Subject: New 0.5 kW servo motor for our 400 V drives

We make servo drives and motors for machine builders, and our range lacks a small motor on the 130 mm flange. Please design an AC servo motor of 0.5 kW with a keyed shaft and an absolute encoder. We plan 20,000 a year. It is a mid-priced product, so cost matters, but not above life or accuracy. Motors of 1 and 1.5 kW on the same flange will follow and should share the dearest tools.

It must give 2.39 N m continuously at 2000 rpm in air at 40 °C, 7.16 N m for short peaks, and reach 3000 rpm. Our 400 V class amplifier supplies 1.5 A rated and 4.5 A peak. The encoder needs 18 bits a turn, and must count turns on the amplifier's battery when power is off.

The machine side is fixed: 130 mm square flange, pilot 110 h7 and 3 mm high, four 9 mm holes on a 145 mm circle. The shaft is 24 h6, 50 mm usable, with an 8 mm key and an M8 thread in its end. Existing cables need an MS3102A18-10P power receptacle and a CM10-R10P encoder receptacle.

Belts pull with up to 980 N, normally with the pulley over the key; there we want 20,000 h of bearing life at 2000 rpm. The same pull at the shaft's very tip, or 490 N along the shaft, must do no damage.

Please stay within 135 mm behind the mounting face, 125 mm above the axis and 5.5 kg. With plugs fitted it should be IP67, except where the shaft comes out; some customers will add a standard oil seal there.

Our winding machines use a 2 mm needle, and we won't buy another kind. Final assembly is by hand, so nobody should have to align or tighten anything they can't see.

---

**What the belt and the amplifier ask for**

The torque and speed make 2.39 N m × 209 rad/s = 500 W. The harder loads come from the belt. With 980 N at the tip, 70.5 mm ahead of the front bearing's middle, and 47 mm between bearings, the front bearing carries 980 × 117.5 / 47 = 2450 N and the rear one 1470 N. With the pulley over the key they carry 1970 N and 990 N.

The amplifier sets the other limit: each ampere must yield about 1.6 N m, while the voltage at 3000 rpm stays within a 400 V supply.

**Three housing pieces instead of a pot**

A single cast pot would save a joint. But its bore needs draft, which must be turned away before a stator can be shrunk in, and each longer motor would need its own die.

I divide the housing into a die-cast flange, an extruded frame and a die-cast rear bracket. The larger motors then take a longer cut of the same extrusion and keep both castings. The price is a second joint; each joint has a 125 mm spigot, an O-ring and four M5 screws. When the belt pulls at the tip, the front joint sees 1470 N × 45 mm = 66 N m, or at most about 480 N on one screw, which is little for an M5 (34 MPa, where even class 4.6 bears 240).

A380 suits the flange and bracket, with their ribs, hubs and cored holes. Seats, joint faces and spigot bores are turned afterwards. 6063-T6 suits the frame, whose grooves run its full length. The frame's screw threads lie at 68.5 mm radius, beside the corner notches that leave room for the M8 mounting screws.

**A stator for a 2 mm needle**

Separate teeth would be easier to fill with copper, but they need another winding line and bring joints into the iron. I keep closed rings of M400-50A, stamped 0.5 mm thick and stacked 48 high, with slot mouths 3 mm wide for the needle.

Twelve teeth with one coil each and eight poles keep the end turns short: they stand at most 10.9 mm out of the core. A distributed winding has end turns that cross, and they would take length from the bearings or the encoder.

Each coil has 160 turns of 0.5 mm wire, and four in series make a phase of 5.7 ohms. With an estimated 0.376 mWb a pole, warm and after the loss from offsetting the magnet rows, the torque constant is 3 × 4 × 640 × 0.866 × 0.000376 / √2 = 1.77 N m/A. At 1.5 A that gives 2.65 N m in the air gap. Bearings and iron take an estimated 0.08 to 0.14 N m, so 2.51 N m is left at worst. At 3000 rpm the magnets induce about 321 V between lines.

The optional oil seal sets the number of sheets. Its 30 mm lip presses with an estimated 17 N; at a friction of 0.4 it takes 17 × 0.4 × 0.015 = 0.10 N m and leaves 2.41 N m. With 46 sheets, and magnets shorter to match, only 2.30 N m would be left, 0.09 N m too little.

A creased film lines each slot and stands 3 mm out of both ends. A moulded wedge closes the slot and separates two phases. A circuit board in ring form joins the coil ends, so no wires are routed by hand over the winding.

The stack is 0.10 to 0.23 mm larger than the frame's bore and goes in with the frame at 150 °C. Four staked lugs hold it if the frame ever overheats.

**A rotor without cogging tricks in the stator**

Twelve slots and eight poles cog every 15 degrees. Two rows of magnets offset by 7.5 degrees cancel most of that, and the stator stays straight for the needle. The rows sit on two identical sintered cores, one turned over. Sixteen crowned NdFeB magnets are bonded between ribs and wrapped in an aramid band, which leaves a running gap of 0.7 mm.

The shaft is C45. Its highest bending stress with 980 N at the tip is about 37 MPa, at the inner end of the keyway.

**Bearings sized by the belt**

In front, a 6306 (29.6 kN) gives (29,600 / 1970)³ million turns, or 28,000 h at 2000 rpm with the pulley over the key. A 6206, at about 20 kN, would reach only some 8,700 h. At the rear, a 6304 (16.8 kN) gives 41,000 h; a 6204, at about 13.5 kN, would just pass with 21,000 h, but fall to some 6,500 h with the belt at the tip.

The front bearing takes thrust both ways, between a lip in the flange and a screwed retainer. The rear one floats in a steel liner under a 100 N wave washer, so heat can lengthen the shaft freely. Both have non-contact seals, because rubbing lips would eat the small torque margin. The retainer also has a seat for a 30 × 47 × 7 oil seal.

To save length, the flange's bearing hub reaches inside the front end formers, with about 0.6 mm of air round it.

**An encoder that goes on blind**

A disc fixed directly to the motor shaft would be shortest, but its light gap would then depend on the whole motor's assembly. I make the encoder a unit with its own plate, spindle and two 6800 bearings, set and checked at the bench.

A bellows coupling would have no sliding wear, but its clamp screw would be hidden behind the plate. An Oldham coupling needs no screw: two crossed steel bars enter a plastic slider through lead-ins. The slots grip the bars by 0.035 mm, since 0.01 mm of play would already cost about 30 of the 262,144 counts. A disc magnet on the spindle lets the board count turns on the battery.

**Leads and plugs**

Three 0.5 mm² leads run from the power receptacle through a window in the bracket to a keyed, latched plug. The earth lead ends on bare metal under a toothed washer. Each power lead has a loop of slack, so the connector box can be lifted 35 mm and the plug reached. Six thin wires join the encoder receptacle to its board in the same way.

**Assembly and service**

1. Put the front bearing in the warmed flange, press in the finished rotor, and fit circlip and retainer.
2. Lower the frame with its stator over the rotor and screw it on from the front.
3. Fit the bracket with its liner and washer.
4. Seat the power plug through the window, screw down the earth lead, and close the box.
5. Set the slider, screw on the encoder, plug in its harness, and close the cap.

For service, the cap comes off with four screws and the encoder with four more. The encoder's zero must then be stored again.

**Check against the brief**

- Continuous torque, 2.39 N m: to be tested. The estimate leaves 2.51 N m in the worst case. With the optional oil seal that falls to 2.51 − 0.10 = 2.41 N m, which is almost no margin, so the test must be run with the seal fitted too. If it falls short, the seal needs a lighter lip, since more sheets cost voltage.
- Peak torque, 7.16 N m: to be tested; about 7.5 N m is expected after saturation.
- 3000 rpm: to be tested; an estimated 386 V between lines is needed when cold, and two more sheets would take all 400 V. I must ask what the amplifier gives at low mains.
- Heat in 40 °C air: to be tested. The winding loses about 53 W hot and should stay below 130 °C, with class F wire; with up to 29 W more from bearings and iron, that allows at most 90 / 82 = 1.1 K/W to the air, still to be worked out.
- Bearing life over the key: met for fatigue, 28,000 h against 20,000 h; the grease's life when hot is yet to be calculated.
- 980 N at the tip: met for strength (3 × 37 = 111 MPa at a sharp notch, where C45 bears some 200 in rotating bending), but life there falls to 12,000 h. A span about 9 mm longer would cure it and use most of the spare length; I keep the motor short, since pulleys sit over the key.
- 490 N thrust: met, through the front bearing's lip or retainer: 590 N with the washer, or 148 N on each M4 screw; the 6306 bears about 8 kN.
- Length behind the face: met, 121.7 of 135 mm with the label on the cap. Height over the axis: met, 112.5 of 125 mm. Mass: met, 4.8 of 5.5 kg.
- Flange, shaft and receptacles: met, as specified (130 mm square, 110 h7 × 3, 4 × 9 on 145; 24 h6 × 50, 8 mm key, M8).
- 18 bits and turn counting: not met yet. The code disc, detector and turn magnet are there, but the board's controller and two magnetic latches must still be added; then accuracy is to be tested.
- IP67: to be tested. Every joint has an O-ring or gasket. Without the oil seal, the shaft's passage is not protected against liquid.
- 2 mm needle: met, with 3 mm mouths and 2.7 mm between finished coils. Blind assembly: to be tested. The magnets pull the stator aside as it is lowered, so it needs a guide, not yet designed. The coupling's bars are set crosswise by eye before they meet, and lead-ins then guide them.
- Shared tools: planned for both castings, the extrusion, the stamping die and the encoder, but unproven until the larger motors are drawn; the wedge needs a longer mould.
- Cost: not costed; it must be, for 20,000 a year, before release. Centring the code disc and setting the mask are skilled work.

The slider is the part to watch: no spring takes up its wear, so a long reversing test must show that its grip lasts.

design.py (build123d, millimetres) builds the pieces and their assembly, and ends with product, the parts list, where each made piece names the folder of its shop programs. Its other words: bodies: what moves as one, the first standing still; joins: how the copies of a body hold; joints: a tree, each at 0 in the pose drawn; cables: drawn only; order: each copy with the way it comes from, and how far; show: about six seconds of the product at work; stands: false if it is held, hung or bolted down; mounted: what a wall, door or bench holds; set: formed after fitting; in_place: wound, tied or threaded where it sits; carries: the load of its use; yearly: how many are made in a year; spec: the ratings, loads, sizes and flows of such a product; drives: what moves each axis; tools: tool points with their payload; tolerances: datums, sizes and fits that matter, by piece. Part 1 of 3:

FILE: design.py
"""AC servo motor: 0.5 kW, 400 V class, 130 mm flange, keyed shaft, absolute encoder.

A station is a distance behind the flange face. Round pieces are built along z, toward the encoder, with y up.
"""

import functools
import math

from build123d import *


# Stations
FRAME_AT, BRACKET_AT, BACK_AT, PLATE_AT, CAP_AT, END_AT = 17.5, 53, 81.5, 83.3, 89, 121.5
TIP_AT, COLLAR_AT = -55, -5
FRONT_BEARING_AT, CORE_AT, STATOR_AT, REAR_BEARING_AT, STUB_AT = 6, 28, 29, 55, 70.5
SPINDLE_AT, SPINDLE_BEARING_AT = 79.5, 86

# Fits, on the diameter
BEARING_GRIP, SNUG, PRESS, LINER_PRESS, SLIP, BOND = 0.01, 0.02, 0.04, 0.08, 0.04, 0.1
UNDER_H6, UNDER_H7 = 0.006, 0.018  # to the middle of h6 on the shaft's end, and of h7 on the pilot
SPINDLE_GRIP, RING_SLIDES = 0.002, 0.018  # js5 under the thin rings of the encoder; the middle of G6 round the floating ring
LINER_CLOSES, CAP_PLAY = 0.022, 0.3  # the liner's bore closes in its hub; the cap is moulded
FRONT_PLAY, REAR_PLAY = 0.04, 0.02  # the stack widens the frame's front spigot by about its play; the rear one is sized last, with the stack in
STOCK = 0.5  # on cast faces that are machined
LEAD_IN, CAST_R = 0.5, 0.8
DEBURR = 0.3  # the chamfer on cut edges that a hand meets
RUN_OUT = 2  # drilled beyond a thread
DRAFT, CORE_DRAFT, LONG_DRAFT, MOULD_DRAFT = 1.5, 3, 1, 0.5

# Outline of the housing
SQUARE = 130
SIDE, SIDE_FLAT, SIDE_END = 64.8, 13.5, 63  # the crowned sides: flat in the middle, falling to the notches
NOTCH, NOTCH_R, EDGE_R, SOFT_EDGE = 42, 12, 1.2, 0.6
TIE_R, TIE_ANGLE, TIE_D, TIE_HOLE, TIE_DRILL, TIE_TAP = 68.5, 30, 5, 5.5, 4.2, 12  # four M5 at each end, in a pinwheel
DOWEL_D, DOWEL_L, DOWEL_IN, DOWEL_DRILLED, DOWEL_PLAY, DOWEL_XY = 3, 8, 4.5, 5.5, 0.2, (38.5, 53.5)
REAR_DOWEL_PLAY = 0.4  # the stack pushes the frame's rear dowel outward
CORD, GLAND_DEEP, GLAND_WIDE = 1.5, 1.15, 2  # O-rings and their grooves
SPIGOT_D, SPIGOT_L, GLAND_AT, RECESS_L = 125, 4.5, 1.2, 5  # the frame's spigots enter flange and bracket
ROOM_D, WEB, RIB_T = SPIGOT_D - 2 * STOCK, 4.5, 3.5

# Flange: the 130 face of servo motors, pilot 110 h7, 4 x 9 on 145
CORNER_D, EAR, EAR_FILLET = 165, 12, 1.5
MOUNT_D, MOUNT_CIRCLE = 9, 145
MOUNT_SEAT_D = 16.5  # spot-faced, level with the ear, for an ISO 7089 M8 washer
PILOT_D, PILOT_H, PILOT_RIM = 110, 3, 5
HEAD_NOTCH_W, HEAD_NOTCH_DEEP = 13, 8
FRONT_WEB, FRONT_HUB_D, HUB_LIP_D, HUB_LIP, HUB_DRAFT = 5.5, 78.4, 64, 2, 2.2
RIBS, FRONT_RIB_END, NOTCH_WALL, FRONT_BOSS_END = 8, 12, 2.5, 15
POCKET_XY, POCKET_D = (34.5, 58.7), 6.5  # cored hollows in the joint faces
FACE_SLOT_XY, FACE_SLOT, FACE_PINS, FACE_PIN_D = (36.5, 59.5), (17, 6), ((59.5, 46), (51.5, 42.5), (42, 51.5)), 4.5  # and in the mounting face

# Bearing retainer, with the seat for the optional oil seal: DIN 3760 30 x 47 x 7
RETAINER_D, RETAINER_RELIEF_D, CLAMP_GAP = 98, 60, 0.2  # it stands off the flange, so that its screws clamp the outer ring
RETAINER_CIRCLE, RETAINER_SCREW_L, RETAINER_TAP, SUNK_HEAD_D = 85, 12, 8.5, 8.96  # ISO 10642 M4
SEAL_SEAT_D, SEAL_SEAT_L, SEAL_STOP_D = 47, 7.2, 42

# Frame
FRAME_L = BRACKET_AT - FRAME_AT
TUBE_D = 128  # the grooves' floors
TOP_GROOVES, TOP_GROOVE_W = (9, 15, 21, 27), 4.5  # repeated underneath
SIDE_GROOVE, SIDE_GROOVE_W = 26, 8
STATOR_D, STOP_D, RAW_BORE = 120, 118.5, 117.5
STAKE_R, STAKE_T, STAKE_IN, STAKE_MARK = 2, 0.8, 1.5, 2.5

# Bracket
BRACKET_L, PAD_L = BACK_AT - BRACKET_AT, PLATE_AT - BRACKET_AT
REAR_HUB_D, REAR_HUB_AT, REAR_RIB_AT = 65, 55, 71.5
REAR_LINER_D, LINER_LIP, LINER_LIP_D = 58, 2, 42
ENCODER_PILOT_D = 38
PAD_REVEAL = 0.4
DECK = 69  # the box's seat, over the axis
DECK_TAP, DECK_DRILLED = 5.8, 6.6
WINDOW_W, WINDOW_FROM, WINDOW_TO = 28, 59, 75
DECK_POCKET_X, DECK_POCKET, DECK_POCKET_DEEP = 22.5, (7, 14), 5
BOSS_D, BOSS_AT, DOWEL_BOSS_D, DOWEL_BOSS_H = 7.5, 71, 5.5, 3
EARTH_X, EARTH_AT, EARTH_TAP, EARTH_L, EARTH_TONGUE = -23.5, 67, 7.5, 8, 8  # on a tongue in the window, on the bare metal of the box's seat

# Connector box and power receptacle: MIL-DTL-5015 MS3102A18-10P, 1-1/8-18 UNEF
BOX_X, BOX_AT = -13.5, 59
FOOT_W, FOOT_FRONT, FOOT_BACK, FOOT_H, FOOT_FILLET = 57, 5.7, 22.3, 5.7, 3
FOOT_SCREW_X, FOOT_SCREWS_Y, SPOT_H, SPOT_R = 25.5, (1.7, -18.5), 4.2, 3.5
TOWER, TOWER_H, TOWER_R, LEDGE_H, LEDGE_R = 35.5, 21.5, 1.2, 10.3, 1.5
BOX_BORE, BOX_FLOOR, BOX_ROOM_H, BOX_POCKET_D, BOX_GLAND_D = 26, 3, 8.8, 5.5, 31.4
GASKET_OUT, GASKET_OUT_R, GASKET_IN, GASKET_IN_R, GASKET_Y, GASKET_T, GASKET_ROOM = (36, 24), 4, (29, 17), 3, -7.5, 2, 1.6
POWER_FLANGE, POWER_FLANGE_T, POWER_FLANGE_R, POWER_HOLES, POWER_HOLE = 35, 3, 4.5, 27, 3.2
POWER_THREAD, POWER_PITCH, POWER_TURNS, POWER_H, POWER_RIM, POWER_MOUTH = 28.6, 25.4 / 18, 10, 19, 26.6, 24
POWER_BACK_D, POWER_BACK_L, POWER_CUP = 25.4, 5.5, 4.5
POWER_PIN_D, POWER_PIN_PITCH, POWER_PIN_TOP = 2.4, 6.4, 20
M3_HOLE, M3_DRILL, M3_TAP, M3_L = 3.4, 2.5, 8, 10

# Stator
TEETH, FIRST_TOOTH, BORE_D = 12, 27, 80  # the winding begins and ends under the bracket's window
TOOTH_W, SHOE_W, YOKE = 10, 17.8, 53  # the slots' mouths are 3 wide, for a winding needle of 2
SHOE_BACK, SHOE_SLOPE = 40.5, 25  # a shoe thickens from its tip toward the tooth, as its flux gathers
SHEET, SHEETS, SEAM_R, STACK_SHRINK = 0.5, 48, 1, 0.1  # the least interference: the bands of sheet and frame only add to it
STACK = SHEET * SHEETS
PAPER, PAPER_OUT = 0.25, 3  # the slot liners stand out at both ends: 3 of creepage to the core
SADDLE_H, SADDLE_R, FORMER_WALL, INNER_CHEEK_H, CHEEK_H, CHEEK_T, CHEEK_W = 3.5, 0.5, 1.2, 8.7, 12.3, 1.5, 27
PEG_D, PEG_H, STUD_D, STUD_L, STUD_Y, STUD_FOOT = 1.4, 2.5, 2.5, 2, 55.5, (7, 4.4)
COIL_NEAR, COIL_FAR, COIL_THIN, COIL_THICK = 43.2, 52.6, 4.9, 7.4  # neighbours leave the needle a lane of 2.7
TAIL_D, TAIL_X, TAIL_Y, TAIL_OUT = 0.55, 2.8, 50.5, 0.8
WEDGE_T, WEDGE_LAP, WEDGE_BLADE, WEDGE_ROOT_R, WEDGE_TIP, WEDGE_L = 0.9, 3.2, 1.2, 0.6, 54.2, 40
RING_OUT, RING_IN, BOARD_T = 113, 71, 1.6
LEAD_HOLE, TAIL_HOLE, PEG_HOLE = 1, 0.8, 1.5
HEADER_XY, LEAD_PITCH = (-10.3, 37), 6  # Molex Micro-Fit 3.0, five ways, the second and fourth left empty
HEADER, HEADER_BACK, HEADER_WALL, HEADER_PIN, HEADER_PIN_OUT = (18.6, 9.9, 4.4), 1, 0.6, 0.64, 1.2
POWER_PLUG_W, PLUG_NOSE, PLUG_BODY, LATCH_W, LATCH_T, LATCH_AT, BARB = 15.8, 7, 7, 4, 0.8, 2.5, 0.6
RING_AT = STATOR_AT + STACK + CHEEK_H
PEG_Y = YOKE + CHEEK_T / 2

# Rotor
SHAFT_D, COLLAR_D, SHOULDER_D, CORE_SEAT_D, NECK_D, NECK_L, STUB_D, FLAT = 24, 28, 39, 35, 28, 1, 10, 4.2
JOURNAL_AT, RELIEF_W, RELIEF_DEEP = -3.5, 2, 0.25  # the front journal runs on as the oil seal's track
END_THREAD, END_DRILL, END_TAP, END_DEEP, CENTRE_D = 8, 6.8, 20, 25, 4
KEY, KEY_DEEP, KEY_FROM_TIP = (8, 7, 36), 4, 5  # DIN 6885 A
CORE_KEY, CORE_KEY_DEEP, CORE_KEYWAY = (6, 6, 20), 3.5, 2.8
POLES, SKEW, CORE_D, CORE_L, CORE_RIB_W, CORE_RIB_H = 8, 7.5, 72, 13, 1.6, 0.8
MAGNET_T, MAGNET_EDGE, MAGNET_ARC, BAND_D = 3, 1, 42, 78.6
FRONT_BEARING, REAR_BEARING, SPINDLE_BEARING = (30, 72, 19), (20, 52, 15), (10, 19, 5)  # 6306, 6304, 6800
SHAFT_CLIP = (28.6, 1.6, 1.5)  # DIN 471: groove, its width, ring
REAR_WAVE, SPINDLE_WAVE = (51.5, 43, 0.6, 2.2), (18.6, 15.3, 0.25, 1)  # outside, inside, sheet, working height

# Oldham coupling
BAR_L, BAR_W, BAR_T, BAR_HUB_D, BAR_BOSS_D, BAR_H = 27, 5, 4, 16, 13, 6.5
BAR_LAND = 0.15  # round the pressed lead-in
SLIDER_D, SLIDER_IN, SLIDER_H, SLOT_DEEP = 25, 17, 8, 3.6  # the bars' hubs keep the slider within its lead-ins
SLOT_GRIP = 0.035  # greased; glass-filled PPS grows little more than steel, so the widest slot still grips the thinnest bar at 100 C
SLOT_W, FLANK_R = BAR_W - SLOT_GRIP, (SLIDER_D + SLIDER_IN) / 4

# Encoder plate and its optics
OCTAGON, OCTAGON_SIDE, PLATE_T = 85, 56, CAP_AT - PLATE_AT
ENCODER_SCREW_R, PLATE_SCREW_ANGLE, CAP_SCREW_ANGLE = 46, 39, 54
M4_HOLE, M4_DRILL, PLATE_TAP, PLATE_SCREW_L, CAP_SCREW_L = 4.5, 3.3, 8.5, 14, 14
PLATE_FLOOR, PLATE_RIM_D, PLATE_RIM_IN, PLATE_HUB_D, PLATE_HUB_H = 4.2, 78, 72, 25, 14.5
RECESS_D, RECESS_AT, LIP_D = 31.5, 84.3, 16
POST_R, POST_ANGLE, POST_D, POST_TAP, SMALL_D, SMALL_DRILL, SMALL_HOLE, SMALL_L = 27, 30, 5.5, 6, 2.5, 2.05, 2.8, 6
SPINDLE_STEP, SPINDLE_FLANGE_D, SPINDLE_FLANGE_T, DISC_BORE, DISC_D, DISC_T = 1, 20, 2, 12, 44, 1.1
DISC_PLAY, SHIM_D, TURN_MAGNET = 0.2, 12.5, (6, 2.5)  # the play is the room to centre the disc's tracks
LOCATOR_ANGLES, LOCATOR_POST_D, LOCATOR_HOLE, LOCATOR_SLOT = (330, 210), 6.5, 3.05, 3.6  # two dowels place the board
TRACK_R, LIGHT_GAP, MASK, MASK_T, DETECTOR, DETECTOR_T = 18.5, 0.5, 5, 0.7, 5, 1
EMITTER_D, EMITTER_RIM_D, EMITTER_L, EMITTER_LEGS = 4.7, 5.4, 6, 2.54  # TO-18
EMITTER_AT, EMITTER_SEAT, EMITTER_BOSS_D, EMITTER_KNEE, EMITTER_LEG_X, LEG_SLOT_W = 92, 2, 8.5, 2, 25.5, 4.4
BOARD_D, BOARD_FLAT, BOARD_HOLE, PIN_HOLE, SOCKET_Y, SOCKET_PITCH, WAYS = 64, 26, 2.7, 0.75, -15, 2, 6
SOCKET, SOCKET_WALL, PLUG_H = (13.9, 4.5, 6), 0.5, 8  # JST PH
SPINDLE_SHOULDER_AT = SPINDLE_BEARING_AT + 2 * SPINDLE_BEARING[2] + SPINDLE_WAVE[3]
DISC_AT = SPINDLE_SHOULDER_AT + SPINDLE_STEP + SPINDLE_FLANGE_T
BOARD_AT = DISC_AT + DISC_T + LIGHT_GAP + MASK_T + DETECTOR_T

# Encoder cap and receptacle: CM10-R10P
CAP_L, CAP_BASE, CAP_D, CAP_END_D, CAP_FILLET, CAP_REVEAL, CAP_NOTCH_W = END_AT - CAP_AT, 7.5, 79.5, 76, 3.5, 0.1, 9.5
CAP_WALL, CAP_STEP, CAP_CHANNEL_W, CAP_SLOT_X, CAP_SLOT = 2.5, 5, 10, 10.3, (11, 1.2)
CAP_POCKETS = (43, 26, 3.6), (43, 64, 3.6), (42.3, 49, 2.6)  # radius, angle, diameter
CAP_BOSS_W, CAP_DECK, CAP_BOSS_SLOPE, CAP_COVE = 24.6, 42.5, (1.2, 7), 1
SQUARE_W, SQUARE_Y, SQUARE_DEEP, SQUARE_WALL = 4.2, 30.5, 7, 1.6
SIGNAL_AT, SIGNAL_FLANGE, SIGNAL_FLANGE_T, SIGNAL_FLANGE_R, SIGNAL_HOLES = 108, 23.5, 1.6, 3, 17.5
SIGNAL_D, SIGNAL_RIM, SIGNAL_MOUTH, SIGNAL_H = 16, 15, 13, 8.5
SIGNAL_BACK_D, SIGNAL_BACK_L, SIGNAL_CUP, SIGNAL_PIN_D, SIGNAL_COLLAR_D, SIGNAL_PITCH = 12.6, 5, 2.5, 0.9, 1.6, 2.2
SIGNAL_BORE, SIGNAL_GLAND_D, SIGNAL_GLAND_DEEP, SIGNAL_CORD = 13, 17.5, 1.55, 2  # the thick cord takes up the height of the inserts
INSERT_D, INSERT_L, INSERT_HOLE_DEEP = 3.5, 4, 4.8

FILM, LABEL_R, RATING_LABEL, RATING_AT, WARNING_LABEL = 0.2, 1, (27, 25), 34, (20, 17.5)
HEAT_LABEL_SIDE = 16

MIN_Z = (Align.CENTER, Align.CENTER, Align.MIN)
MAX_Z = (Align.CENTER, Align.CENTER, Align.MAX)


def slope(angle):
    return math.tan(math.radians(angle))


def polar(r, angle):
    return r * math.cos(math.radians(angle)), r * math.sin(math.radians(angle))


def circle_of(r, angle, count=4):
    return [polar(r, angle + 360 * k / count) for k in range(count)]


def quarter_turns(x, y):
    return [(x, y), (-y, x), (-x, -y), (y, -x)]


def corners(pitch):
    return [(i * pitch / 2, j * pitch / 2) for i, j in ((1, 1), (-1, 1), (-1, -1), (1, -1))]


TIES = circle_of(TIE_R, TIE_ANGLE)
MOUNTS = circle_of(MOUNT_CIRCLE / 2, 45)
POCKETS = quarter_turns(*POCKET_XY)
PLATE_SCREWS = circle_of(ENCODER_SCREW_R, PLATE_SCREW_ANGLE)
CAP_SCREWS = circle_of(ENCODER_SCREW_R, CAP_SCREW_ANGLE)
POSTS = circle_of(POST_R, POST_ANGLE, 3)
LOCATORS = [polar(POST_R, angle) for angle in LOCATOR_ANGLES]
RETAINER_SCREWS = circle_of(RETAINER_CIRCLE / 2, 45)
FRONT_DOWEL_XY, REAR_DOWEL_XY = quarter_turns(*DOWEL_XY)[::2]
PLATE_DOWEL_XY = POSTS[2]
FOOT_SCREWS = [(side * FOOT_SCREW_X, y) for side in (1, -1) for y in FOOT_SCREWS_Y]
TOOTH_TURNS = [FIRST_TOOTH + 360 * k / TEETH for k in range(TEETH)]
LEAD_PINS = [(HEADER_XY[0] + k * LEAD_PITCH, HEADER_XY[1]) for k in (1, 0, -1)]  # U, V, W
SIGNAL_PINS = [((i - (count - 1) / 2) * SIGNAL_PITCH, (row - 1) * SIGNAL_PITCH) for row, count in enumerate((3, 4, 3)) for i in range(count)]
SOCKET_PINS = [((k - (WAYS - 1) / 2) * SOCKET_PITCH, SOCKET_Y) for k in range(WAYS)]


def section(points, plane=Plane.XZ, rounds=()):
    """A closed outline; rounds: (index of a corner, radius)."""
    with BuildSketch(plane) as outline:
        Polygon(*points, align=None)
        for k, radius in rounds:
            fillet(outline.vertices().sort_by_distance((*points[k], 0))[0], radius)
    return outline.sketch


def core_pin(d, length, draft=CORE_DRAFT, rounded=False):
    """A tapered pin that stands on z = 0."""
    with BuildPart() as pin:
        Cone(d / 2, d / 2 - length * slope(draft), length, align=MIN_Z)
        if rounded:
            fillet(pin.edges().group_by(Axis.Z)[-1], CAST_R)
    return pin.part


def boss(d, length, draft=CORE_DRAFT):
    """A cast boss that stands on z = 0, with a cove at its root; d: across its top."""
    foot = d / 2 + length * slope(draft)
    with BuildPart() as post:
        revolve(section([(0, -0.2), (foot + 1.5, -0.2), (foot + 1.5, -0.1), (foot, 0), (d / 2, length), (0, length)], rounds=[(3, CAST_R)]), Axis.Z)
    return post.part


def drilled(d, deep, thread=0, thread_deep=0, point_angle=118):
    """A blind hole from z = 0 downward, with the drill's point and its thread at the major diameter."""
    mouth = [(thread / 2, 0), (thread / 2, -thread_deep), (d / 2, -thread_deep)] if thread else [(d / 2, 0)]
    with BuildPart() as hole:
        revolve(section([(0, 0), *mouth, (d / 2, -deep), (0, -deep - d / 2 * slope(90 - point_angle / 2))]), Axis.Z)
    return hole.part


def spigot(d, root, way, play=SLIP):
    """A spigot's outline (r, z) from its root outward, with the O-ring's groove and a lead-in."""
    r = (d - play) / 2
    steps = [(r, 0), (r, GLAND_AT), (d / 2 - GLAND_DEEP, GLAND_AT), (d / 2 - GLAND_DEEP, GLAND_AT + GLAND_WIDE),
             (r, GLAND_AT + GLAND_WIDE), (r, SPIGOT_L - LEAD_IN), (r - LEAD_IN, SPIGOT_L)]
    return [(x, root + way * z) for x, z in steps]


def recess(face, way):
    """The bore that takes a spigot of the frame, (r, z) from the joint face inward."""
    r = SPIGOT_D / 2
    return [(x, face + way * z) for x, z in ((r + LEAD_IN, 0), (r, 2 * LEAD_IN), (r, RECESS_L), (r - 2, RECESS_L))]


def flipped(x, y, z):
    return Location((x, y, z), (180, 0, 0))


def face_at(part, z):
    """The largest flat face on a level."""
    return part.faces().filter_by(Plane.XY).filter_by_position(Axis.Z, z - 0.01, z + 0.01).sort_by(SortBy.AREA)[-1]


# Housing


def housing_outline(plane=Plane.XY, deck=0):
    side = [(SIDE_END, -NOTCH), (SIDE, -SIDE_FLAT), (SIDE, SIDE_FLAT), (SIDE_END, NOTCH), (SIDE_END, SQUARE / 2)]
    with BuildSketch(plane) as outline:
        Polygon(*side, *[(-x, -y) for x, y in side], align=None)
        Rectangle(2 * SIDE_END, SQUARE)
        with Locations(*corners(2 * NOTCH + SQUARE)):
            RectangleRounded(SQUARE, SQUARE, NOTCH_R, mode=Mode.SUBTRACT)
        if deck:
            with Locations((BOX_X, SQUARE / 2)):
                Rectangle(FOOT_W, 2 * (deck - SQUARE / 2))
            fillet(outline.vertices().sort_by_distance((BOX_X + FOOT_W / 2, SQUARE / 2, 0))[0], EDGE_R)
        fillet([v for v in outline.vertices() if abs(min(abs(v.X), abs(v.Y)) - NOTCH) < 0.01 and SIDE_END - 0.01 < max(abs(v.X), abs(v.Y)) < SQUARE / 2 + 0.01], EDGE_R)
    return outline.sketch


def octagon(plane, grow=0):
    half, side = OCTAGON / 2 + grow, OCTAGON_SIDE / 2 + grow * slope(22.5)
    points = [(half, -side), (half, side), (side, half), (-side, half), (-half, side), (-half, -side), (-side, -half), (side, -half)]
    return section(points, plane, [(k, 2) for k in range(8)])


def rib(inner, outer, floor, top):
    """A drafted radial rib along x, with a cove at its root."""
    foot, sunk = RIB_T / 2 + abs(top - floor) * slope(CORE_DRAFT), floor - math.copysign(0.1, top - floor)
    half = [(foot + 2, 2 * sunk - floor), (foot + 2, sunk), (foot, floor), (RIB_T / 2, top)]
    outline = section([*half, *[(-y, z) for y, z in half[::-1]]], Plane.YZ.offset(inner), [(k, CAST_R) for k in range(2, 6)])
    with BuildPart() as web:
        extrude(outline, outer - inner, dir=(1, 0, 0))
    return web.part


FLANGE_PARTING = HEAD_NOTCH_DEEP
PILOT_R = (PILOT_D - UNDER_H7) / 2
FLANGE_FRONT = [(SQUARE, 0), (PILOT_R, 0), (PILOT_R, LEAD_IN - PILOT_H), (PILOT_R - LEAD_IN, -PILOT_H)]
FLANGE_BACK = [(SQUARE, FRAME_AT), *recess(FRAME_AT, -1)]
SHOULDER_AT = FRONT_BEARING_AT + FRONT_BEARING[2]
FRONT_HUB_END, FRONT_SEAT_D, RETAINER_AT = SHOULDER_AT + HUB_LIP, FRONT_BEARING[1] - SNUG, FRONT_BEARING_AT - SPIGOT_L  # the seat is N6
WELL_R, WELL_AT = PILOT_D / 2 - PILOT_RIM, RETAINER_AT + CLAMP_GAP
FLANGE_BORE = [(WELL_R + LEAD_IN, -PILOT_H), (WELL_R, LEAD_IN - PILOT_H), (WELL_R, WELL_AT), (FRONT_SEAT_D / 2 + LEAD_IN, WELL_AT), (FRONT_SEAT_D / 2, WELL_AT + 2 * LEAD_IN),
               (FRONT_SEAT_D / 2, SHOULDER_AT), (HUB_LIP_D / 2, SHOULDER_AT), (HUB_LIP_D / 2, FRONT_HUB_END)]


def face_hollows():
    """One quarter of what is cored from the mounting face: the notch for a screw's head, and hollows beside an ear."""
    with BuildPart() as hollows:
        with BuildSketch(Plane.XY.offset(-STOCK)):
            with Locations(TIES[0]), Locations((HEAD_NOTCH_W / 2, 0)):
                SlotOverall(2 * HEAD_NOTCH_W, HEAD_NOTCH_W)
            with Locations(FACE_SLOT_XY):
                SlotOverall(*FACE_SLOT)
            with Locations(*FACE_PINS):
                Circle(FACE_PIN_D / 2)
        extrude(amount=HEAD_NOTCH_DEEP + STOCK, taper=CORE_DRAFT)
        fillet(hollows.edges().group_by(Axis.Z)[-1], CAST_R)
    return hollows.part


@functools.cache
def flange_casting():
    parting, back = Plane.XY.offset(FLANGE_PARTING), FRAME_AT + STOCK
    lean, bore, hub, room = slope(CORE_DRAFT), FRONT_SEAT_D / 2 - STOCK / 2, FRONT_HUB_D / 2, ROOM_D / 2
    with BuildPart() as flange:
        with BuildSketch(parting, mode=Mode.PRIVATE) as plate:
            Rectangle(SQUARE, SQUARE)
            Circle(CORNER_D / 2, mode=Mode.INTERSECT)
            fillet(plate.vertices(), 2 * EDGE_R)
        extrude(plate.sketch, -FLANGE_PARTING - STOCK, taper=DRAFT)
        extrude(plate.sketch, back - FLANGE_PARTING, taper=DRAFT)
        # behind the ears the outline is that of the frame
        with BuildPart(mode=Mode.SUBTRACT) as notches:
            with BuildSketch(Plane.XY.offset(back + 1)):
                with Locations(*corners(2 * NOTCH + SQUARE / 3)):
                    RectangleRounded(SQUARE / 3, SQUARE / 3, NOTCH_R)
            extrude(amount=EAR - back - 1, taper=DRAFT)
            fillet(notches.edges().group_by(Axis.Z)[0], EAR_FILLET)
        for side in (1, -1):
            for up in (1, -1):
                wedge = [(SIDE, SIDE_FLAT), (SQUARE / 2 + 1, 0), (SQUARE / 2 + 1, NOTCH + EAR_FILLET + 1), (SIDE_END - 0.15, NOTCH + EAR_FILLET + 1)]
                low, high = ([(side * (x + shift), up * y) for x, y in wedge] for shift in ((back - EAR) * slope(DRAFT), 0))
                loft([section(low, Plane.XY.offset(EAR)), section(high, Plane.XY.offset(back))], ruled=True, mode=Mode.SUBTRACT)
        # pilot, web, bearing hub and ribs
        Cylinder(room + 1, 2 * SQUARE, mode=Mode.SUBTRACT)
        pilot, well, lip, floor, seat, end = PILOT_D / 2 + STOCK, WELL_R - STOCK / 2, HUB_LIP_D / 2 - STOCK / 2, WELL_AT - STOCK, SHOULDER_AT - STOCK, FRONT_HUB_END + STOCK
        revolve(section([
            (room + 1, -STOCK), (pilot + 0.2, -STOCK), (pilot, -PILOT_H - STOCK), (well, -PILOT_H - STOCK), (well - 0.4, floor), (bore, floor),
            (bore - (seat - floor) * slope(HUB_DRAFT), seat), (lip, seat), (lip - 0.3, end), (hub, end), (hub + (end - FRONT_WEB) * slope(HUB_DRAFT), FRONT_WEB),
            (room - (back - FRONT_WEB) * lean, FRONT_WEB), (room, back), (room + 1, back)],
            rounds=[(1, 0.5), (4, CAST_R), (6, CAST_R), (10, 2), (11, 1.5)]), Axis.Z)
        with PolarLocations(0, RIBS):
            add(rib(hub - 1, room, FRONT_WEB, FRONT_RIB_END))
        with Locations(*[(x, y, FRONT_WEB) for x, y in RETAINER_SCREWS]):
            add(boss(BOSS_D, FRONT_BOSS_END - FRONT_WEB))
        # notches for the heads of the front screws, walled on the inside
        with BuildSketch(Plane.XY.offset(FRONT_WEB - 1)):
            with Locations(*TIES):
                Circle(HEAD_NOTCH_W / 2 + NOTCH_WALL)
            Circle(room + 1, mode=Mode.INTERSECT)
        extrude(amount=HEAD_NOTCH_DEEP + NOTCH_WALL - FRONT_WEB + 1, taper=CORE_DRAFT)
        with PolarLocations(0, 4):
            add(face_hollows(), mode=Mode.SUBTRACT)
        with Locations(*[flipped(x, y, back) for x, y in TIES]):
            add(core_pin(TIE_HOLE - STOCK, back - HEAD_NOTCH_DEEP), mode=Mode.SUBTRACT)
        with Locations(*[(x, y, -STOCK) for x, y in MOUNTS]):
            add(core_pin(MOUNT_D - STOCK, FLANGE_PARTING + STOCK), mode=Mode.SUBTRACT)
        with Locations(*[flipped(x, y, EAR) for x, y in MOUNTS]):
            add(core_pin(MOUNT_D - STOCK - (2 * FLANGE_PARTING + STOCK - EAR) * 2 * lean, EAR - FLANGE_PARTING), mode=Mode.SUBTRACT)
        with Locations(*[flipped(x, y, back) for x, y in POCKETS]):
            add(core_pin(POCKET_D, back - HEAD_NOTCH_DEEP - NOTCH_WALL, rounded=True), mode=Mode.SUBTRACT)
    return flange.part


def make_flange():
    far = FRONT_HUB_END + 1
    with BuildPart() as flange:
        add(flange_casting())
        revolve(section([*FLANGE_FRONT, *FLANGE_BORE, (0, FRONT_HUB_END), (0, -far), (SQUARE, -far)]), Axis.Z, mode=Mode.SUBTRACT)
        revolve(section([*FLANGE_BACK, (FLANGE_BACK[-1][0], FRONT_HUB_END), (0, FRONT_HUB_END), (0, far), (SQUARE, far)]), Axis.Z, mode=Mode.SUBTRACT)
        with Locations(*MOUNTS):
            Cylinder(MOUNT_D / 2, EAR, align=MIN_Z, mode=Mode.SUBTRACT)
            with Locations((0, 0, EAR)):
                Cylinder(MOUNT_SEAT_D / 2, FRAME_AT, align=MIN_Z, mode=Mode.SUBTRACT)
        with Locations(*[flipped(x, y, WELL_AT) for x, y in RETAINER_SCREWS]):
            add(drilled(M4_DRILL, RETAINER_TAP + RUN_OUT, 4, RETAINER_TAP), mode=Mode.SUBTRACT)
        with Locations(*TIES):
            Cylinder(TIE_HOLE / 2, FRAME_AT, align=MIN_Z, mode=Mode.SUBTRACT)
        with Locations((*FRONT_DOWEL_XY, FRAME_AT)):
            add(drilled(DOWEL_D + DOWEL_PLAY, DOWEL_IN), mode=Mode.SUBTRACT)
        # the mounting face's rim, hollows and holes are deburred, and so are the holes' other ends
        cut_edges = face_at(flange, 0).edges().filter_by(lambda edge: edge.center().length > PILOT_D / 2 + 1)
        mouths = flange.edges().filter_by(GeomType.CIRCLE).filter_by_position(Axis.Z, EAR - 0.01, EAR + 0.01).filter_by(lambda edge: abs(edge.radius - MOUNT_D / 2) < 0.01)
        chamfer([*cut_edges, *mouths], DEBURR)
    return flange.part


RETAINER_OUTSIDE = [(RETAINER_D / 2 - LEAD_IN, -PILOT_H), (RETAINER_D / 2, LEAD_IN - PILOT_H), (RETAINER_D / 2, RETAINER_AT), *spigot(FRONT_SEAT_D, RETAINER_AT, 1)]
RETAINER_RELIEF = [(RETAINER_RELIEF_D / 2, FRONT_BEARING_AT), (RETAINER_RELIEF_D / 2, FRONT_BEARING_AT - LEAD_IN), (SEAL_STOP_D / 2, FRONT_BEARING_AT - LEAD_IN)]
SEAL_SEAT = [(SEAL_SEAT_D / 2 + LEAD_IN / 2, -PILOT_H), (SEAL_SEAT_D / 2, 2 * LEAD_IN - PILOT_H), (SEAL_SEAT_D / 2, SEAL_SEAT_L - PILOT_H), (SEAL_STOP_D / 2, SEAL_SEAT_L - PILOT_H)]


def make_bearing_retainer():
    with BuildPart() as retainer:
        revolve(section([*RETAINER_OUTSIDE, *RETAINER_RELIEF, *SEAL_SEAT[::-1]]), Axis.Z)
        with Locations(*[flipped(x, y, -PILOT_H) for x, y in RETAINER_SCREWS]):
            CounterSinkHole(M4_HOLE / 2, SUNK_HEAD_D / 2, PILOT_H + RETAINER_AT, counter_sink_angle=90)
    return retainer.part


def sleeve_outside(d, length):
    r = (d + LINER_PRESS) / 2
    return [(r - LEAD_IN, 0), (r, LEAD_IN), (r, length - LEAD_IN), (r - LEAD_IN, length)]


REAR_SEAT_R = (REAR_BEARING[1] + RING_SLIDES + LINER_CLOSES) / 2
REAR_LINER_END = REAR_BEARING_AT + REAR_BEARING[2] + REAR_WAVE[3] + LINER_LIP
REAR_LINER_L = REAR_LINER_END - REAR_HUB_AT
REAR_LINER_BORE = [(REAR_SEAT_R + LEAD_IN, REAR_LINER_L), (REAR_SEAT_R, REAR_LINER_L - LEAD_IN), (REAR_SEAT_R, LINER_LIP),
                   (LINER_LIP_D / 2, LINER_LIP), (LINER_LIP_D / 2, 0)]


def make_rear_liner():  # the outer ring slides in it, and its lip seats the wave washer
    with BuildPart() as liner:
        revolve(section([*sleeve_outside(REAR_LINER_D, REAR_LINER_L), *REAR_LINER_BORE]), Axis.Z)
    return liner.part


FRAME_FRONT, FRAME_BACK = [(SQUARE, 0), *spigot(SPIGOT_D, 0, -1, FRONT_PLAY)], [(SQUARE, FRAME_L), *spigot(SPIGOT_D, FRAME_L, 1, REAR_PLAY)]
STOP_Z = STATOR_AT + STACK - FRAME_AT
FRAME_BORE = [(STATOR_D / 2 + LEAD_IN, -SPIGOT_L), (STATOR_D / 2, 2 * LEAD_IN - SPIGOT_L), (STATOR_D / 2, STOP_Z), (STOP_D / 2, STOP_Z), (STOP_D / 2, FRAME_L + SPIGOT_L)]


def frame_profile():
    with BuildSketch() as grooves:
        with Locations(*[(side * x, 0) for x in TOP_GROOVES for side in (1, -1)]):
            Rectangle(TOP_GROOVE_W, 2 * SQUARE)
        Circle(TUBE_D / 2, mode=Mode.SUBTRACT)
    with BuildSketch() as side_grooves:
        with Locations((0, SIDE_GROOVE), (0, -SIDE_GROOVE)):
            Rectangle(2 * SQUARE, SIDE_GROOVE_W)
        Circle(TUBE_D / 2, mode=Mode.SUBTRACT)
    with BuildSketch() as profile:
        add(housing_outline())
        before = profile.vertices()
        add([grooves.sketch, side_grooves.sketch], mode=Mode.SUBTRACT)
        fillet([v for v in profile.vertices() if min((Vector(v) - Vector(w)).length for w in before) > 0.01], 0.5)
        Circle(RAW_BORE / 2, mode=Mode.SUBTRACT)
    return profile.sketch


@functools.cache
def frame_blank():
    with BuildPart() as frame:
        extrude(Plane.XY.offset(-SPIGOT_L) * frame_profile(), FRAME_L + 2 * SPIGOT_L)
        for end in (FRAME_FRONT, FRAME_BACK):
            revolve(section([*end, (SQUARE, end[-1][1])]), Axis.Z, mode=Mode.SUBTRACT)
        revolve(section([(0, -SPIGOT_L), *FRAME_BORE, (0, FRAME_L + SPIGOT_L)]), Axis.Z, mode=Mode.SUBTRACT)
        with Locations(*TIES):
            Cylinder(TIE_DRILL / 2, FRAME_L, align=MIN_Z, mode=Mode.SUBTRACT)
        for end, way, dowel in ((Location((0, 0, FRAME_L)), 1, REAR_DOWEL_XY), (flipped(0, 0, 0), -1, FRONT_DOWEL_XY)):
            with Locations(end):
                with Locations(*[(x, way * y) for x, y in TIES]):
                    Cylinder(TIE_D / 2, TIE_TAP, align=MAX_Z, mode=Mode.SUBTRACT)
                with Locations((dowel[0], way * dowel[1])):
                    add(drilled(DOWEL_D - SNUG, DOWEL_DRILLED), mode=Mode.SUBTRACT)
    return frame.part


def make_frame():
    """Four lugs are staked from the bore into the stack's notches and over its front sheet: they hold it if the frame overheats."""
    with BuildPart() as frame:
        add(frame_blank())
        with Locations(flipped(0, 0, STATOR_AT - FRAME_AT)), PolarLocations(STATOR_D / 2, 4, -TOOTH_TURNS[1]):
            Cylinder(SEAM_R - SNUG / 2, STAKE_IN, align=MAX_Z)
            Cylinder(STAKE_R, STAKE_T, align=MIN_Z)
            with Locations((0, 0, STAKE_T)):
                Cone(STAKE_R, STAKE_R / 4, STAKE_MARK, align=MIN_Z, mode=Mode.SUBTRACT)  # the punch's mark
    return frame.part


LINER_SEAT = REAR_LINER_END - BRACKET_AT
BRACKET_FRONT = [(SQUARE, 0), *recess(0, 1)]
BRACKET_BORE = [(REAR_LINER_D / 2 + LEAD_IN, REAR_HUB_AT - BRACKET_AT), (REAR_LINER_D / 2, REAR_HUB_AT - BRACKET_AT + LEAD_IN),
                (REAR_LINER_D / 2, LINER_SEAT), (ENCODER_PILOT_D / 2, LINER_SEAT), (ENCODER_PILOT_D / 2, PAD_L - 2 * LEAD_IN), (ENCODER_PILOT_D / 2 + LEAD_IN, PAD_L)]
DECK_SCREWS = [(BOX_X + x, BOX_AT - BRACKET_AT - y) for x, y in FOOT_SCREWS]  # x, z


def bracket_room():
    """The hollow round the bearing hub."""
    floor, tip, hub_top, lean = BRACKET_L - WEB, -STOCK, REAR_HUB_AT - BRACKET_AT - STOCK, slope(2)
    room, hub = ROOM_D / 2, REAR_HUB_D / 2
    with BuildPart() as hollow:
        revolve(section([(0, tip), (room, tip), (room - (floor - tip) * lean, floor), (hub + (floor - hub_top) * lean, floor), (hub, hub_top), (0, hub_top)], rounds=[(2, 1.5), (3, 1.5)]), Axis.Z)
    return hollow.part


def bracket_window():
    """The way of the power plug and of the finger that seats it, the earth screw's cored hole, and a hollow on each side."""
    seat = Plane.XZ.offset(-DECK - 2 * STOCK)
    with BuildPart() as window:
        with BuildSketch(seat) as mouth:
            with Locations((BOX_X, (WINDOW_FROM + WINDOW_TO) / 2 - BRACKET_AT)):
                Rectangle(WINDOW_W, WINDOW_TO - WINDOW_FROM)
            with Locations((EARTH_X, EARTH_AT - BRACKET_AT)):
                Rectangle(EARTH_TONGUE, EARTH_TONGUE, mode=Mode.SUBTRACT)
            fillet(mouth.vertices(), 1.5)
        extrude(amount=DECK - ROOM_D / 2 + 10, taper=CORE_DRAFT)
        with BuildSketch(seat):
            with Locations((BOX_X, BRACKET_L / 2)), GridLocations(2 * DECK_POCKET_X, 0, 2, 1):
                RectangleRounded(*DECK_POCKET, 2)
        extrude(amount=DECK_POCKET_DEEP, taper=2 * CORE_DRAFT)
        fillet(window.edges().group_by(Axis.Y)[-3], CAST_R)
        with Locations(Location((EARTH_X, DECK + 2 * STOCK, EARTH_AT - BRACKET_AT), (90, 0, 0))):
            add(core_pin(M4_DRILL - 0.2, EARTH_TAP, 2))
    return window.part


@functools.cache
def bracket_casting():
    floor, hub_top, boss_top = BRACKET_L - WEB, REAR_HUB_AT - BRACKET_AT - STOCK, BOSS_AT - BRACKET_AT
    bore, pilot = REAR_LINER_D / 2 - STOCK / 2, ENCODER_PILOT_D / 2 - STOCK / 2
    with BuildPart() as bracket:
        extrude(housing_outline(Plane.XY.offset(-STOCK), DECK + 2 * STOCK), BRACKET_L + STOCK, dir=(0, 0, 1), taper=LONG_DRAFT)
        fillet(bracket.edges().group_by(Axis.Z)[-1], SOFT_EDGE)
        extrude(octagon(Plane.XY.offset(BRACKET_L), PAD_REVEAL + 0.1), PAD_L + STOCK - BRACKET_L, dir=(0, 0, 1), taper=CORE_DRAFT)
        # hollow, bearing hub, ribs and bosses
        add(bracket_room(), mode=Mode.SUBTRACT)
        add(bracket_window(), mode=Mode.SUBTRACT)
        revolve(section([(0, hub_top), (bore, hub_top), (bore - (LINER_SEAT - hub_top) * slope(2.2), LINER_SEAT - STOCK), (bore - 2, LINER_SEAT - STOCK),
                         (bore - 2.3, PAD_L - RECESS_L), (pilot, PAD_L - RECESS_L), (pilot - RECESS_L * slope(4), PAD_L + STOCK), (0, PAD_L + STOCK)], rounds=[(2, 0.5), (4, 1)]), Axis.Z, mode=Mode.SUBTRACT)
        with PolarLocations(0, RIBS - 1, PLATE_SCREW_ANGLE + 90, 360 - 360 / RIBS):  # none under the window
            add(rib(REAR_HUB_D / 2 - 1, ROOM_D / 2, floor, REAR_RIB_AT - BRACKET_AT))
        with Locations(*[flipped(x, y, floor) for x, y in PLATE_SCREWS]):
            add(boss(BOSS_D, floor - boss_top))
        with Locations(flipped(*PLATE_DOWEL_XY, PAD_L - RECESS_L)):
            add(boss(DOWEL_BOSS_D, DOWEL_BOSS_H))  # keeps the dowel's hole blind
        with Locations(*[(x, y, -STOCK) for x, y in TIES], *[flipped(x, y, BRACKET_L) for x, y in TIES]):
            add(core_pin(TIE_HOLE - STOCK / 2, (BRACKET_L + STOCK) / 2, 2.5), mode=Mode.SUBTRACT)
        with Locations(*[(x, y, -STOCK) for x, y in POCKETS]):
            add(core_pin(POCKET_D, floor + 1, 2, rounded=True), mode=Mode.SUBTRACT)
    return bracket.part


def make_bracket():
    far = PAD_L + 1
    with BuildPart() as bracket:
        add(bracket_casting())
        revolve(section([*BRACKET_FRONT, (BRACKET_FRONT[-1][0], BRACKET_BORE[0][1]), *BRACKET_BORE, (SQUARE, PAD_L), (SQUARE, far), (0, far), (0, -far), (SQUARE, -far)]), Axis.Z, mode=Mode.SUBTRACT)
        with Locations((0, DECK + 5, 0)):
            Box(SQUARE, 10, SQUARE, mode=Mode.SUBTRACT)
        with Locations(*TIES):
            Cylinder(TIE_HOLE / 2, BRACKET_L, align=MIN_Z, mode=Mode.SUBTRACT)
        with Locations(*[(x, y, PAD_L) for x, y in PLATE_SCREWS]):
            add(drilled(M4_DRILL, PLATE_TAP + RUN_OUT, 4, PLATE_TAP), mode=Mode.SUBTRACT)
        with Locations(*[Location((x, DECK, z), (-90, 0, 0)) for x, z in DECK_SCREWS]):
            add(drilled(M3_DRILL, DECK_DRILLED, 3, DECK_TAP, 180), mode=Mode.SUBTRACT)  # flat, so that they stay blind
        with Locations(Location((EARTH_X, DECK, EARTH_AT - BRACKET_AT), (-90, 0, 0))):
            add(drilled(M4_DRILL, EARTH_TAP + RUN_OUT, 4, EARTH_TAP), mode=Mode.SUBTRACT)
        with Locations(flipped(*REAR_DOWEL_XY, 0)):
            add(drilled(DOWEL_D + REAR_DOWEL_PLAY, DOWEL_IN), mode=Mode.SUBTRACT)
        with Locations((*PLATE_DOWEL_XY, PAD_L)):
            add(drilled(DOWEL_D - SNUG, DOWEL_DRILLED), mode=Mode.SUBTRACT)
        chamfer(face_at(bracket, PAD_L).outer_wire().edges(), DEBURR)
    return bracket.part


# Connector box: origin under the receptacle, on the seat; z up, y toward the shaft


def box_bore():
    with BuildPart() as bore:
        mouth = BOX_BORE / 2 + 0.6
        revolve(section([(0, BOX_FLOOR), (mouth - (TOWER_H - BOX_FLOOR) * slope(2.3), BOX_FLOOR), (mouth, TOWER_H + STOCK), (0, TOWER_H + STOCK)], Plane.YZ, [(1, 1)]), Axis.Z)
    return bore.part


@functools.cache
def box_casting():
    tower = TOWER + 2 * TOWER_H * slope(LONG_DRAFT)
    with BuildPart() as box:
        with BuildSketch():
            with Locations((0, (FOOT_FRONT - FOOT_BACK) / 2)):
                RectangleRounded(FOOT_W - STOCK, FOOT_FRONT + FOOT_BACK, TOWER_R)
        extrude(amount=LEDGE_H, taper=DRAFT)
        fillet(box.edges().group_by(Axis.Z)[-1].sort_by(Axis.Y)[0], TOWER_R - 0.4)
        # the foot sweeps up into the ledge and the tower
        for side in (1, -1):
            wing = [(side * (TOWER / 2 - 0.7), TOWER_H), (side * (TOWER / 2 - 0.1), FOOT_H), (side * FOOT_W, FOOT_H), (side * FOOT_W, TOWER_H)]
            extrude(section(wing, rounds=[(1, FOOT_FILLET)]), FOOT_W, both=True, mode=Mode.SUBTRACT)
        with BuildSketch():
            RectangleRounded(tower, tower, TOWER_R + 0.4)
        extrude(amount=TOWER_H + STOCK, taper=LONG_DRAFT)
        cove = [(-TOWER / 2 + 1, LEDGE_H - 1), (-TOWER / 2 + 1, LEDGE_H + 2 * LEDGE_R), (-TOWER / 2, LEDGE_H + 2 * LEDGE_R), (-TOWER / 2 - 0.4, LEDGE_H + 0.1), (-TOWER / 2 - 0.4 - 2 * LEDGE_R, LEDGE_H - 0.1)]
        lower, upper = (section(cove, Plane.YZ.offset(side * (TOWER / 2 - 1.6)), [(3, LEDGE_R)]) for side in (-1, 1))
        loft([lower, upper], ruled=True)
        # room for the leads, cored corners and recess for the gasket
        add(box_bore(), mode=Mode.SUBTRACT)
        with Locations(*corners(POWER_HOLES)[:2]):
            add(core_pin(BOX_POCKET_D, BOX_ROOM_H, rounded=True), mode=Mode.SUBTRACT)
        with Locations(*[flipped(x, y, TOWER_H + STOCK) for x, y in corners(POWER_HOLES)]):
            add(core_pin(M3_DRILL - 0.1, M3_TAP - 1), mode=Mode.SUBTRACT)
        with BuildSketch():
            with Locations((0, GASKET_Y)):
                RectangleRounded(*GASKET_IN, GASKET_IN_R)
        extrude(amount=BOX_ROOM_H, taper=CORE_DRAFT + 1, mode=Mode.SUBTRACT)
        with BuildSketch():
            with Locations((0, GASKET_Y)):
                RectangleRounded(GASKET_OUT[0] + 0.8, GASKET_OUT[1] + 0.8, GASKET_OUT_R + 0.4)
        extrude(amount=GASKET_ROOM, taper=10, mode=Mode.SUBTRACT)
    return box.part


def make_connector_box():
    with BuildPart() as box:
        add(box_casting())
        with Locations((0, 0, TOWER_H)):
            Box(2 * TOWER, 2 * TOWER, 2, align=MIN_Z, mode=Mode.SUBTRACT)
            Cylinder(BOX_GLAND_D / 2, GLAND_DEEP, align=MAX_Z, mode=Mode.SUBTRACT)
            with Locations(*corners(POWER_HOLES)):
                add(drilled(M3_DRILL, M3_TAP + RUN_OUT, 3, M3_TAP), mode=Mode.SUBTRACT)
        with BuildSketch(Plane.XY.offset(SPOT_H)):
            with Locations(*[(x + math.copysign(SPOT_R, x), y + math.copysign(SPOT_R, y)) for x, y in FOOT_SCREWS]):
                RectangleRounded(4 * SPOT_R, 4 * SPOT_R, SPOT_R)
        extrude(amount=LEDGE_H, mode=Mode.SUBTRACT)
        with Locations(*FOOT_SCREWS):
            Cylinder(M3_HOLE / 2, SPOT_H, align=MIN_Z, mode=Mode.SUBTRACT)
    return box.part


def make_box_gasket():
    with BuildPart() as gasket:
        with BuildSketch():
            RectangleRounded(*GASKET_OUT, GASKET_OUT_R)
            RectangleRounded(*GASKET_IN, GASKET_IN_R, mode=Mode.SUBTRACT)
        extrude(amount=GASKET_T)
    return gasket.part

def make_power_receptacle():
    top, crest, root = POWER_FLANGE_T + POWER_H, POWER_THREAD / 2, POWER_THREAD / 2 - 0.55 * POWER_PITCH
    start = top - 2 - POWER_TURNS * POWER_PITCH
    thread = [(r, start + (k + f) * POWER_PITCH) for k in range(POWER_TURNS) for r, f in ((root, 0.1), (crest, 0.45), (crest, 0.55), (root, 0.9))]
    with BuildPart() as shell:
        with BuildSketch():
            RectangleRounded(POWER_FLANGE, POWER_FLANGE, POWER_FLANGE_R)
            with Locations(*corners(POWER_HOLES)):
                Circle(POWER_HOLE / 2, mode=Mode.SUBTRACT)
        extrude(amount=POWER_FLANGE_T)
        revolve(section([(0, -POWER_BACK_L), (POWER_BACK_D / 2 - LEAD_IN, -POWER_BACK_L), (POWER_BACK_D / 2, LEAD_IN - POWER_BACK_L), (POWER_BACK_D / 2, 1), (crest - 0.3, 1), (crest - 0.3, start - 0.3), *thread,
                         (POWER_RIM / 2, top - 2), (POWER_RIM / 2, top - 0.3), (POWER_RIM / 2 - 0.3, top), (POWER_MOUTH / 2 + 0.3, top), (POWER_MOUTH / 2, top - 0.3), (POWER_MOUTH / 2, 2 * POWER_FLANGE_T), (0, 2 * POWER_FLANGE_T)]), Axis.Z)
        with Locations((0, POWER_MOUTH / 2 - 0.4, POWER_FLANGE_T)):
            Box(2.2, 1.6, POWER_H - 1.5, align=MIN_Z)  # the key
        with Locations(*corners(POWER_PIN_PITCH)):
            Cylinder(POWER_PIN_D / 2, 2 * top, mode=Mode.SUBTRACT)
    return shell.part


def contact(d, cup, top):
    """A pin with a round tip and a solder cup at its foot."""
    with BuildPart() as pin:
        revolve(section([(0, 2 * d - cup), (0.35 * d, 2 * d - cup), (0.35 * d, -cup), (d / 2, -cup), (d / 2, top), (0, top)], rounds=[(4, 0.4 * d)]), Axis.Z)
    return pin.part


def make_power_pin():
    return contact(POWER_PIN_D, POWER_BACK_L + POWER_CUP, POWER_PIN_TOP)


# Stator


def next_tooth(half):
    """A slot's wall along the tooth that points along y, mirrored onto the tooth on its right."""
    return [tuple(Vector(-x, y).rotate(Axis.Z, -360 / TEETH))[:2] for x, y in half[::-1]]


def on_shoe(x, lift=0):
    """A point on the sloping back of a shoe, or on a face that lies `lift` off it."""
    return x, SHOE_BACK + (SHOE_W / 2 - x) * slope(SHOE_SLOPE) + lift / math.cos(math.radians(SHOE_SLOPE))


def slot_wall(inset=0):
    """From the tip of one shoe, round the slot, to the tip of the next."""
    tip, flank = SHOE_W / 2 + inset * math.sin(math.radians(SHOE_SLOPE)), TOOTH_W / 2 + inset
    half = [on_shoe(tip, inset), on_shoe(flank, inset), (flank, YOKE - inset)]
    return [*half, ((YOKE - inset) * slope(180 / TEETH), YOKE - inset), *next_tooth(half)]


def slot_outline():
    mouth = [(SHOE_W / 2, math.sqrt((BORE_D / 2 - 1) ** 2 - (SHOE_W / 2) ** 2))]
    return [*mouth, *slot_wall(), *next_tooth(mouth)]


def make_lamination():
    """A closed ring: the stack is wound by a needle, through the slots' mouths."""
    with BuildPart() as sheet:
        with BuildSketch():
            Circle((STATOR_D + STACK_SHRINK) / 2)
            Circle(BORE_D / 2, mode=Mode.SUBTRACT)
            with PolarLocations(0, TEETH):
                add(section(slot_outline(), Plane.XY), mode=Mode.SUBTRACT)
            with PolarLocations(STATOR_D / 2, TEETH):
                Circle(SEAM_R, mode=Mode.SUBTRACT)  # notches behind the teeth, for the frame's lugs
            with PolarLocations(STUD_Y, TEETH):
                Circle(STUD_D / 2, mode=Mode.SUBTRACT)  # for the insulators' studs
        extrude(amount=SHEET)
    return sheet.part


def make_slot_liner():
    """One creased sheet lines a slot from shoe to shoe, without a joint; z = 0 is the middle of the core."""
    outside, inside = slot_wall(), slot_wall(PAPER)[::-1]
    creases = range(1, len(outside) - 1)
    outline = section([*outside, *inside], Plane.XY, [*[(k, 2 * PAPER) for k in creases], *[(len(outside) + k, PAPER) for k in creases]])
    with BuildPart() as liner:
        extrude(outline, STACK / 2 + PAPER_OUT, both=True)
    return liner.part


def wedge_foot(lift=0):
    """A face of the wedge's foot, which lies on the liner of both shoes: (across the slot, radius)."""
    edge = on_shoe(SHOE_W / 2 - WEDGE_LAP * math.cos(math.radians(SHOE_SLOPE)), PAPER + lift)
    across, radius, _ = Vector(edge).rotate(Axis.Z, 180 / TEETH)
    return [(across, radius), (0, radius + across * slope(SHOE_SLOPE - 180 / TEETH)), (-across, radius)]


def make_slot_wedge():
    """Pushed into the needle's lane: its foot shuts the slot and laps the liner, its blade parts two phases. z is the radius."""
    root = wedge_foot(WEDGE_T / 2)[1][1]
    with BuildPart() as wedge:
        extrude(section([*wedge_foot(), *wedge_foot(WEDGE_T)[::-1]]), WEDGE_L / 2, both=True)
        with BuildSketch(Plane.XY.offset(root)):
            Rectangle(WEDGE_BLADE, WEDGE_L)
        extrude(amount=WEDGE_TIP - root, taper=MOULD_DRAFT)
        fillet(wedge.edges(Select.NEW).filter_by(Axis.Y), WEDGE_ROOT_R)
    return wedge.part


def make_insulator():
    """The end of a coil former, on the tooth that points along y; z = 0 is the core's end face. It backs the liners' ends."""
    tip, flank, pad = SHOE_W / 2, TOOTH_W / 2, SHOE_W / 2 - (COIL_NEAR - SHOE_BACK) / slope(SHOE_SLOPE)
    with BuildPart() as former:
        saddle = [(-flank, 0), (flank, 0), (flank - 0.03, SADDLE_H), (0.03 - flank, SADDLE_H)]
        extrude(section(saddle, Plane.XZ.offset(-SHOE_BACK), [(2, SADDLE_R), (3, SADDLE_R)]), YOKE - SHOE_BACK + 0.5, dir=(0, 1, 0))
        with BuildSketch():  # the inner cheek follows the shoe; its pad holds the turns off the shoe, to leave the wedges their way
            Polygon((tip, 0), (tip, SHOE_BACK), (pad, COIL_NEAR), (-pad, COIL_NEAR), (-tip, SHOE_BACK), (-tip, 0), align=None)
            Circle(BORE_D / 2, mode=Mode.SUBTRACT)
        extrude(amount=INNER_CHEEK_H, taper=MOULD_DRAFT)
        with BuildSketch():
            with Locations((0, PEG_Y)):
                Rectangle(CHEEK_W, CHEEK_T)
        extrude(amount=CHEEK_H, taper=MOULD_DRAFT)
        with BuildSketch():
            with Locations((0, STUD_Y)):
                RectangleRounded(*STUD_FOOT, 1)
        extrude(amount=FORMER_WALL, taper=DRAFT)
        with BuildSketch():
            with Locations((0, (COIL_NEAR + YOKE) / 2)):
                RectangleRounded(TOOTH_W - 2 * FORMER_WALL, YOKE - COIL_NEAR, 1)
        extrude(amount=SADDLE_H - FORMER_WALL, taper=DRAFT, mode=Mode.SUBTRACT)
        with Locations((0, PEG_Y, CHEEK_H)):
            add(core_pin(PEG_D - 0.15, PEG_H, 2))
        with Locations(flipped(0, STUD_Y, 0)):
            add(core_pin(STUD_D - BOND, STUD_L))
    return former.part


def make_coil():
    """Round the tooth that points along y, with both ends; z = 0 is the middle of the core."""
    wide, long = TOOTH_W + 2 * PAPER, STACK + 2 * SADDLE_H
    with BuildPart() as coil:
        for y, build in ((COIL_NEAR, COIL_THIN), (COIL_FAR, COIL_THICK)):
            with BuildSketch(Plane.XZ.offset(-y)):
                RectangleRounded(wide + 2 * build, long + 2 * build, SADDLE_R + build)
        loft(ruled=True)
        with BuildSketch(Plane.XZ):
            RectangleRounded(wide, long, SADDLE_R)
        extrude(amount=-STATOR_D, mode=Mode.SUBTRACT)
        with Locations((TAIL_X, TAIL_Y, long / 2 + 1), (-TAIL_X, TAIL_Y, long / 2 + 1)):
            Cylinder(TAIL_D / 2, CHEEK_H + BOARD_T + TAIL_OUT - SADDLE_H - 1, align=MIN_Z)
    return coil.part


def tail_places():
    """Start and end of each coil, counted anticlockwise."""
    return [[tuple(Vector(side * TAIL_X, TAIL_Y).rotate(Axis.Z, turn))[:2] for side in (1, -1)] for turn in TOOTH_TURNS]


def make_connection_ring():
    with BuildPart() as ring:
        with BuildSketch():
            Circle(RING_OUT / 2)
            Circle(RING_IN / 2, mode=Mode.SUBTRACT)
            with PolarLocations(PEG_Y, TEETH, FIRST_TOOTH):
                Circle(PEG_HOLE / 2, mode=Mode.SUBTRACT)
            with Locations(*[place for pair in tail_places() for place in pair]):
                Circle(TAIL_HOLE / 2, mode=Mode.SUBTRACT)
            with Locations(*LEAD_PINS):
                Circle(LEAD_HOLE / 2, mode=Mode.SUBTRACT)
        extrude(amount=BOARD_T)
    return ring.part


HEADER_MOUTH = HEADER[1] - HEADER_BACK


def plug_nose(play=0):
    """Seen at the header's mouth; two cut corners are the key."""
    with BuildSketch(Plane.XZ.offset(-HEADER_MOUTH)) as nose:
        with Locations((0, HEADER[2] / 2)):
            Rectangle(POWER_PLUG_W - 2 * HEADER_WALL - play, HEADER[2] - 2 * HEADER_WALL - play)
        chamfer(nose.vertices().group_by(Axis.Y)[-1], 1)
    return nose.sketch


def make_power_header():
    """Its pins stand inside the coils' circle, and its mouth looks up at the window. Origin: the middle pin, on the ring."""
    high, catch = HEADER[2], HEADER_MOUTH - LATCH_AT
    with BuildPart() as header:
        with Locations((0, -HEADER_BACK, 0)):
            Box(*HEADER, align=(Align.CENTER, Align.MIN, Align.MIN))
        extrude(plug_nose(), PLUG_NOSE, mode=Mode.SUBTRACT)
        extrude(section([(catch, high), (HEADER_MOUTH, high), (catch, high + BARB)], Plane.YZ), LATCH_W / 2, both=True)
        with GridLocations(LEAD_PITCH, 0, len(LEAD_PINS), 1):
            Box(HEADER_PIN, HEADER_PIN, BOARD_T + HEADER_PIN_OUT, align=MAX_Z)
    return header.part


def make_power_plug():
    """In the header's coordinates."""
    high, catch, end = HEADER[2], HEADER_MOUTH - LATCH_AT - BOND / 2, HEADER_MOUTH + PLUG_BODY
    under, top = high + BARB + BOND, high + BARB + BOND + LATCH_T
    latch = [(end, high), (end, top), (catch - LATCH_AT, top), (catch - LATCH_AT, under), (catch, high + BOND), (catch, under), (end - 2 * LATCH_T, under), (end - 2 * LATCH_T, high)]
    with BuildPart() as plug:
        extrude(plug_nose(BOND), PLUG_NOSE - BOND)
        with Locations((0, HEADER_MOUTH, high)):
            Box(POWER_PLUG_W, PLUG_BODY, high - 2 * BOND, align=(Align.CENTER, Align.MIN, Align.MAX))
        extrude(section(latch, Plane.YZ), LATCH_W / 2, both=True)
        with Locations((0, end, high / 2)), GridLocations(LEAD_PITCH / 2, 0, 2 * len(LEAD_PINS) - 1, 1):
            Box(2.2, 4, 2.2, mode=Mode.SUBTRACT)
    return plug.part


# Rotor

FRONT_JOURNAL_D, REAR_JOURNAL_D = FRONT_BEARING[0] + BEARING_GRIP, REAR_BEARING[0] + BEARING_GRIP
STUB_END = STUB_AT + BAR_H
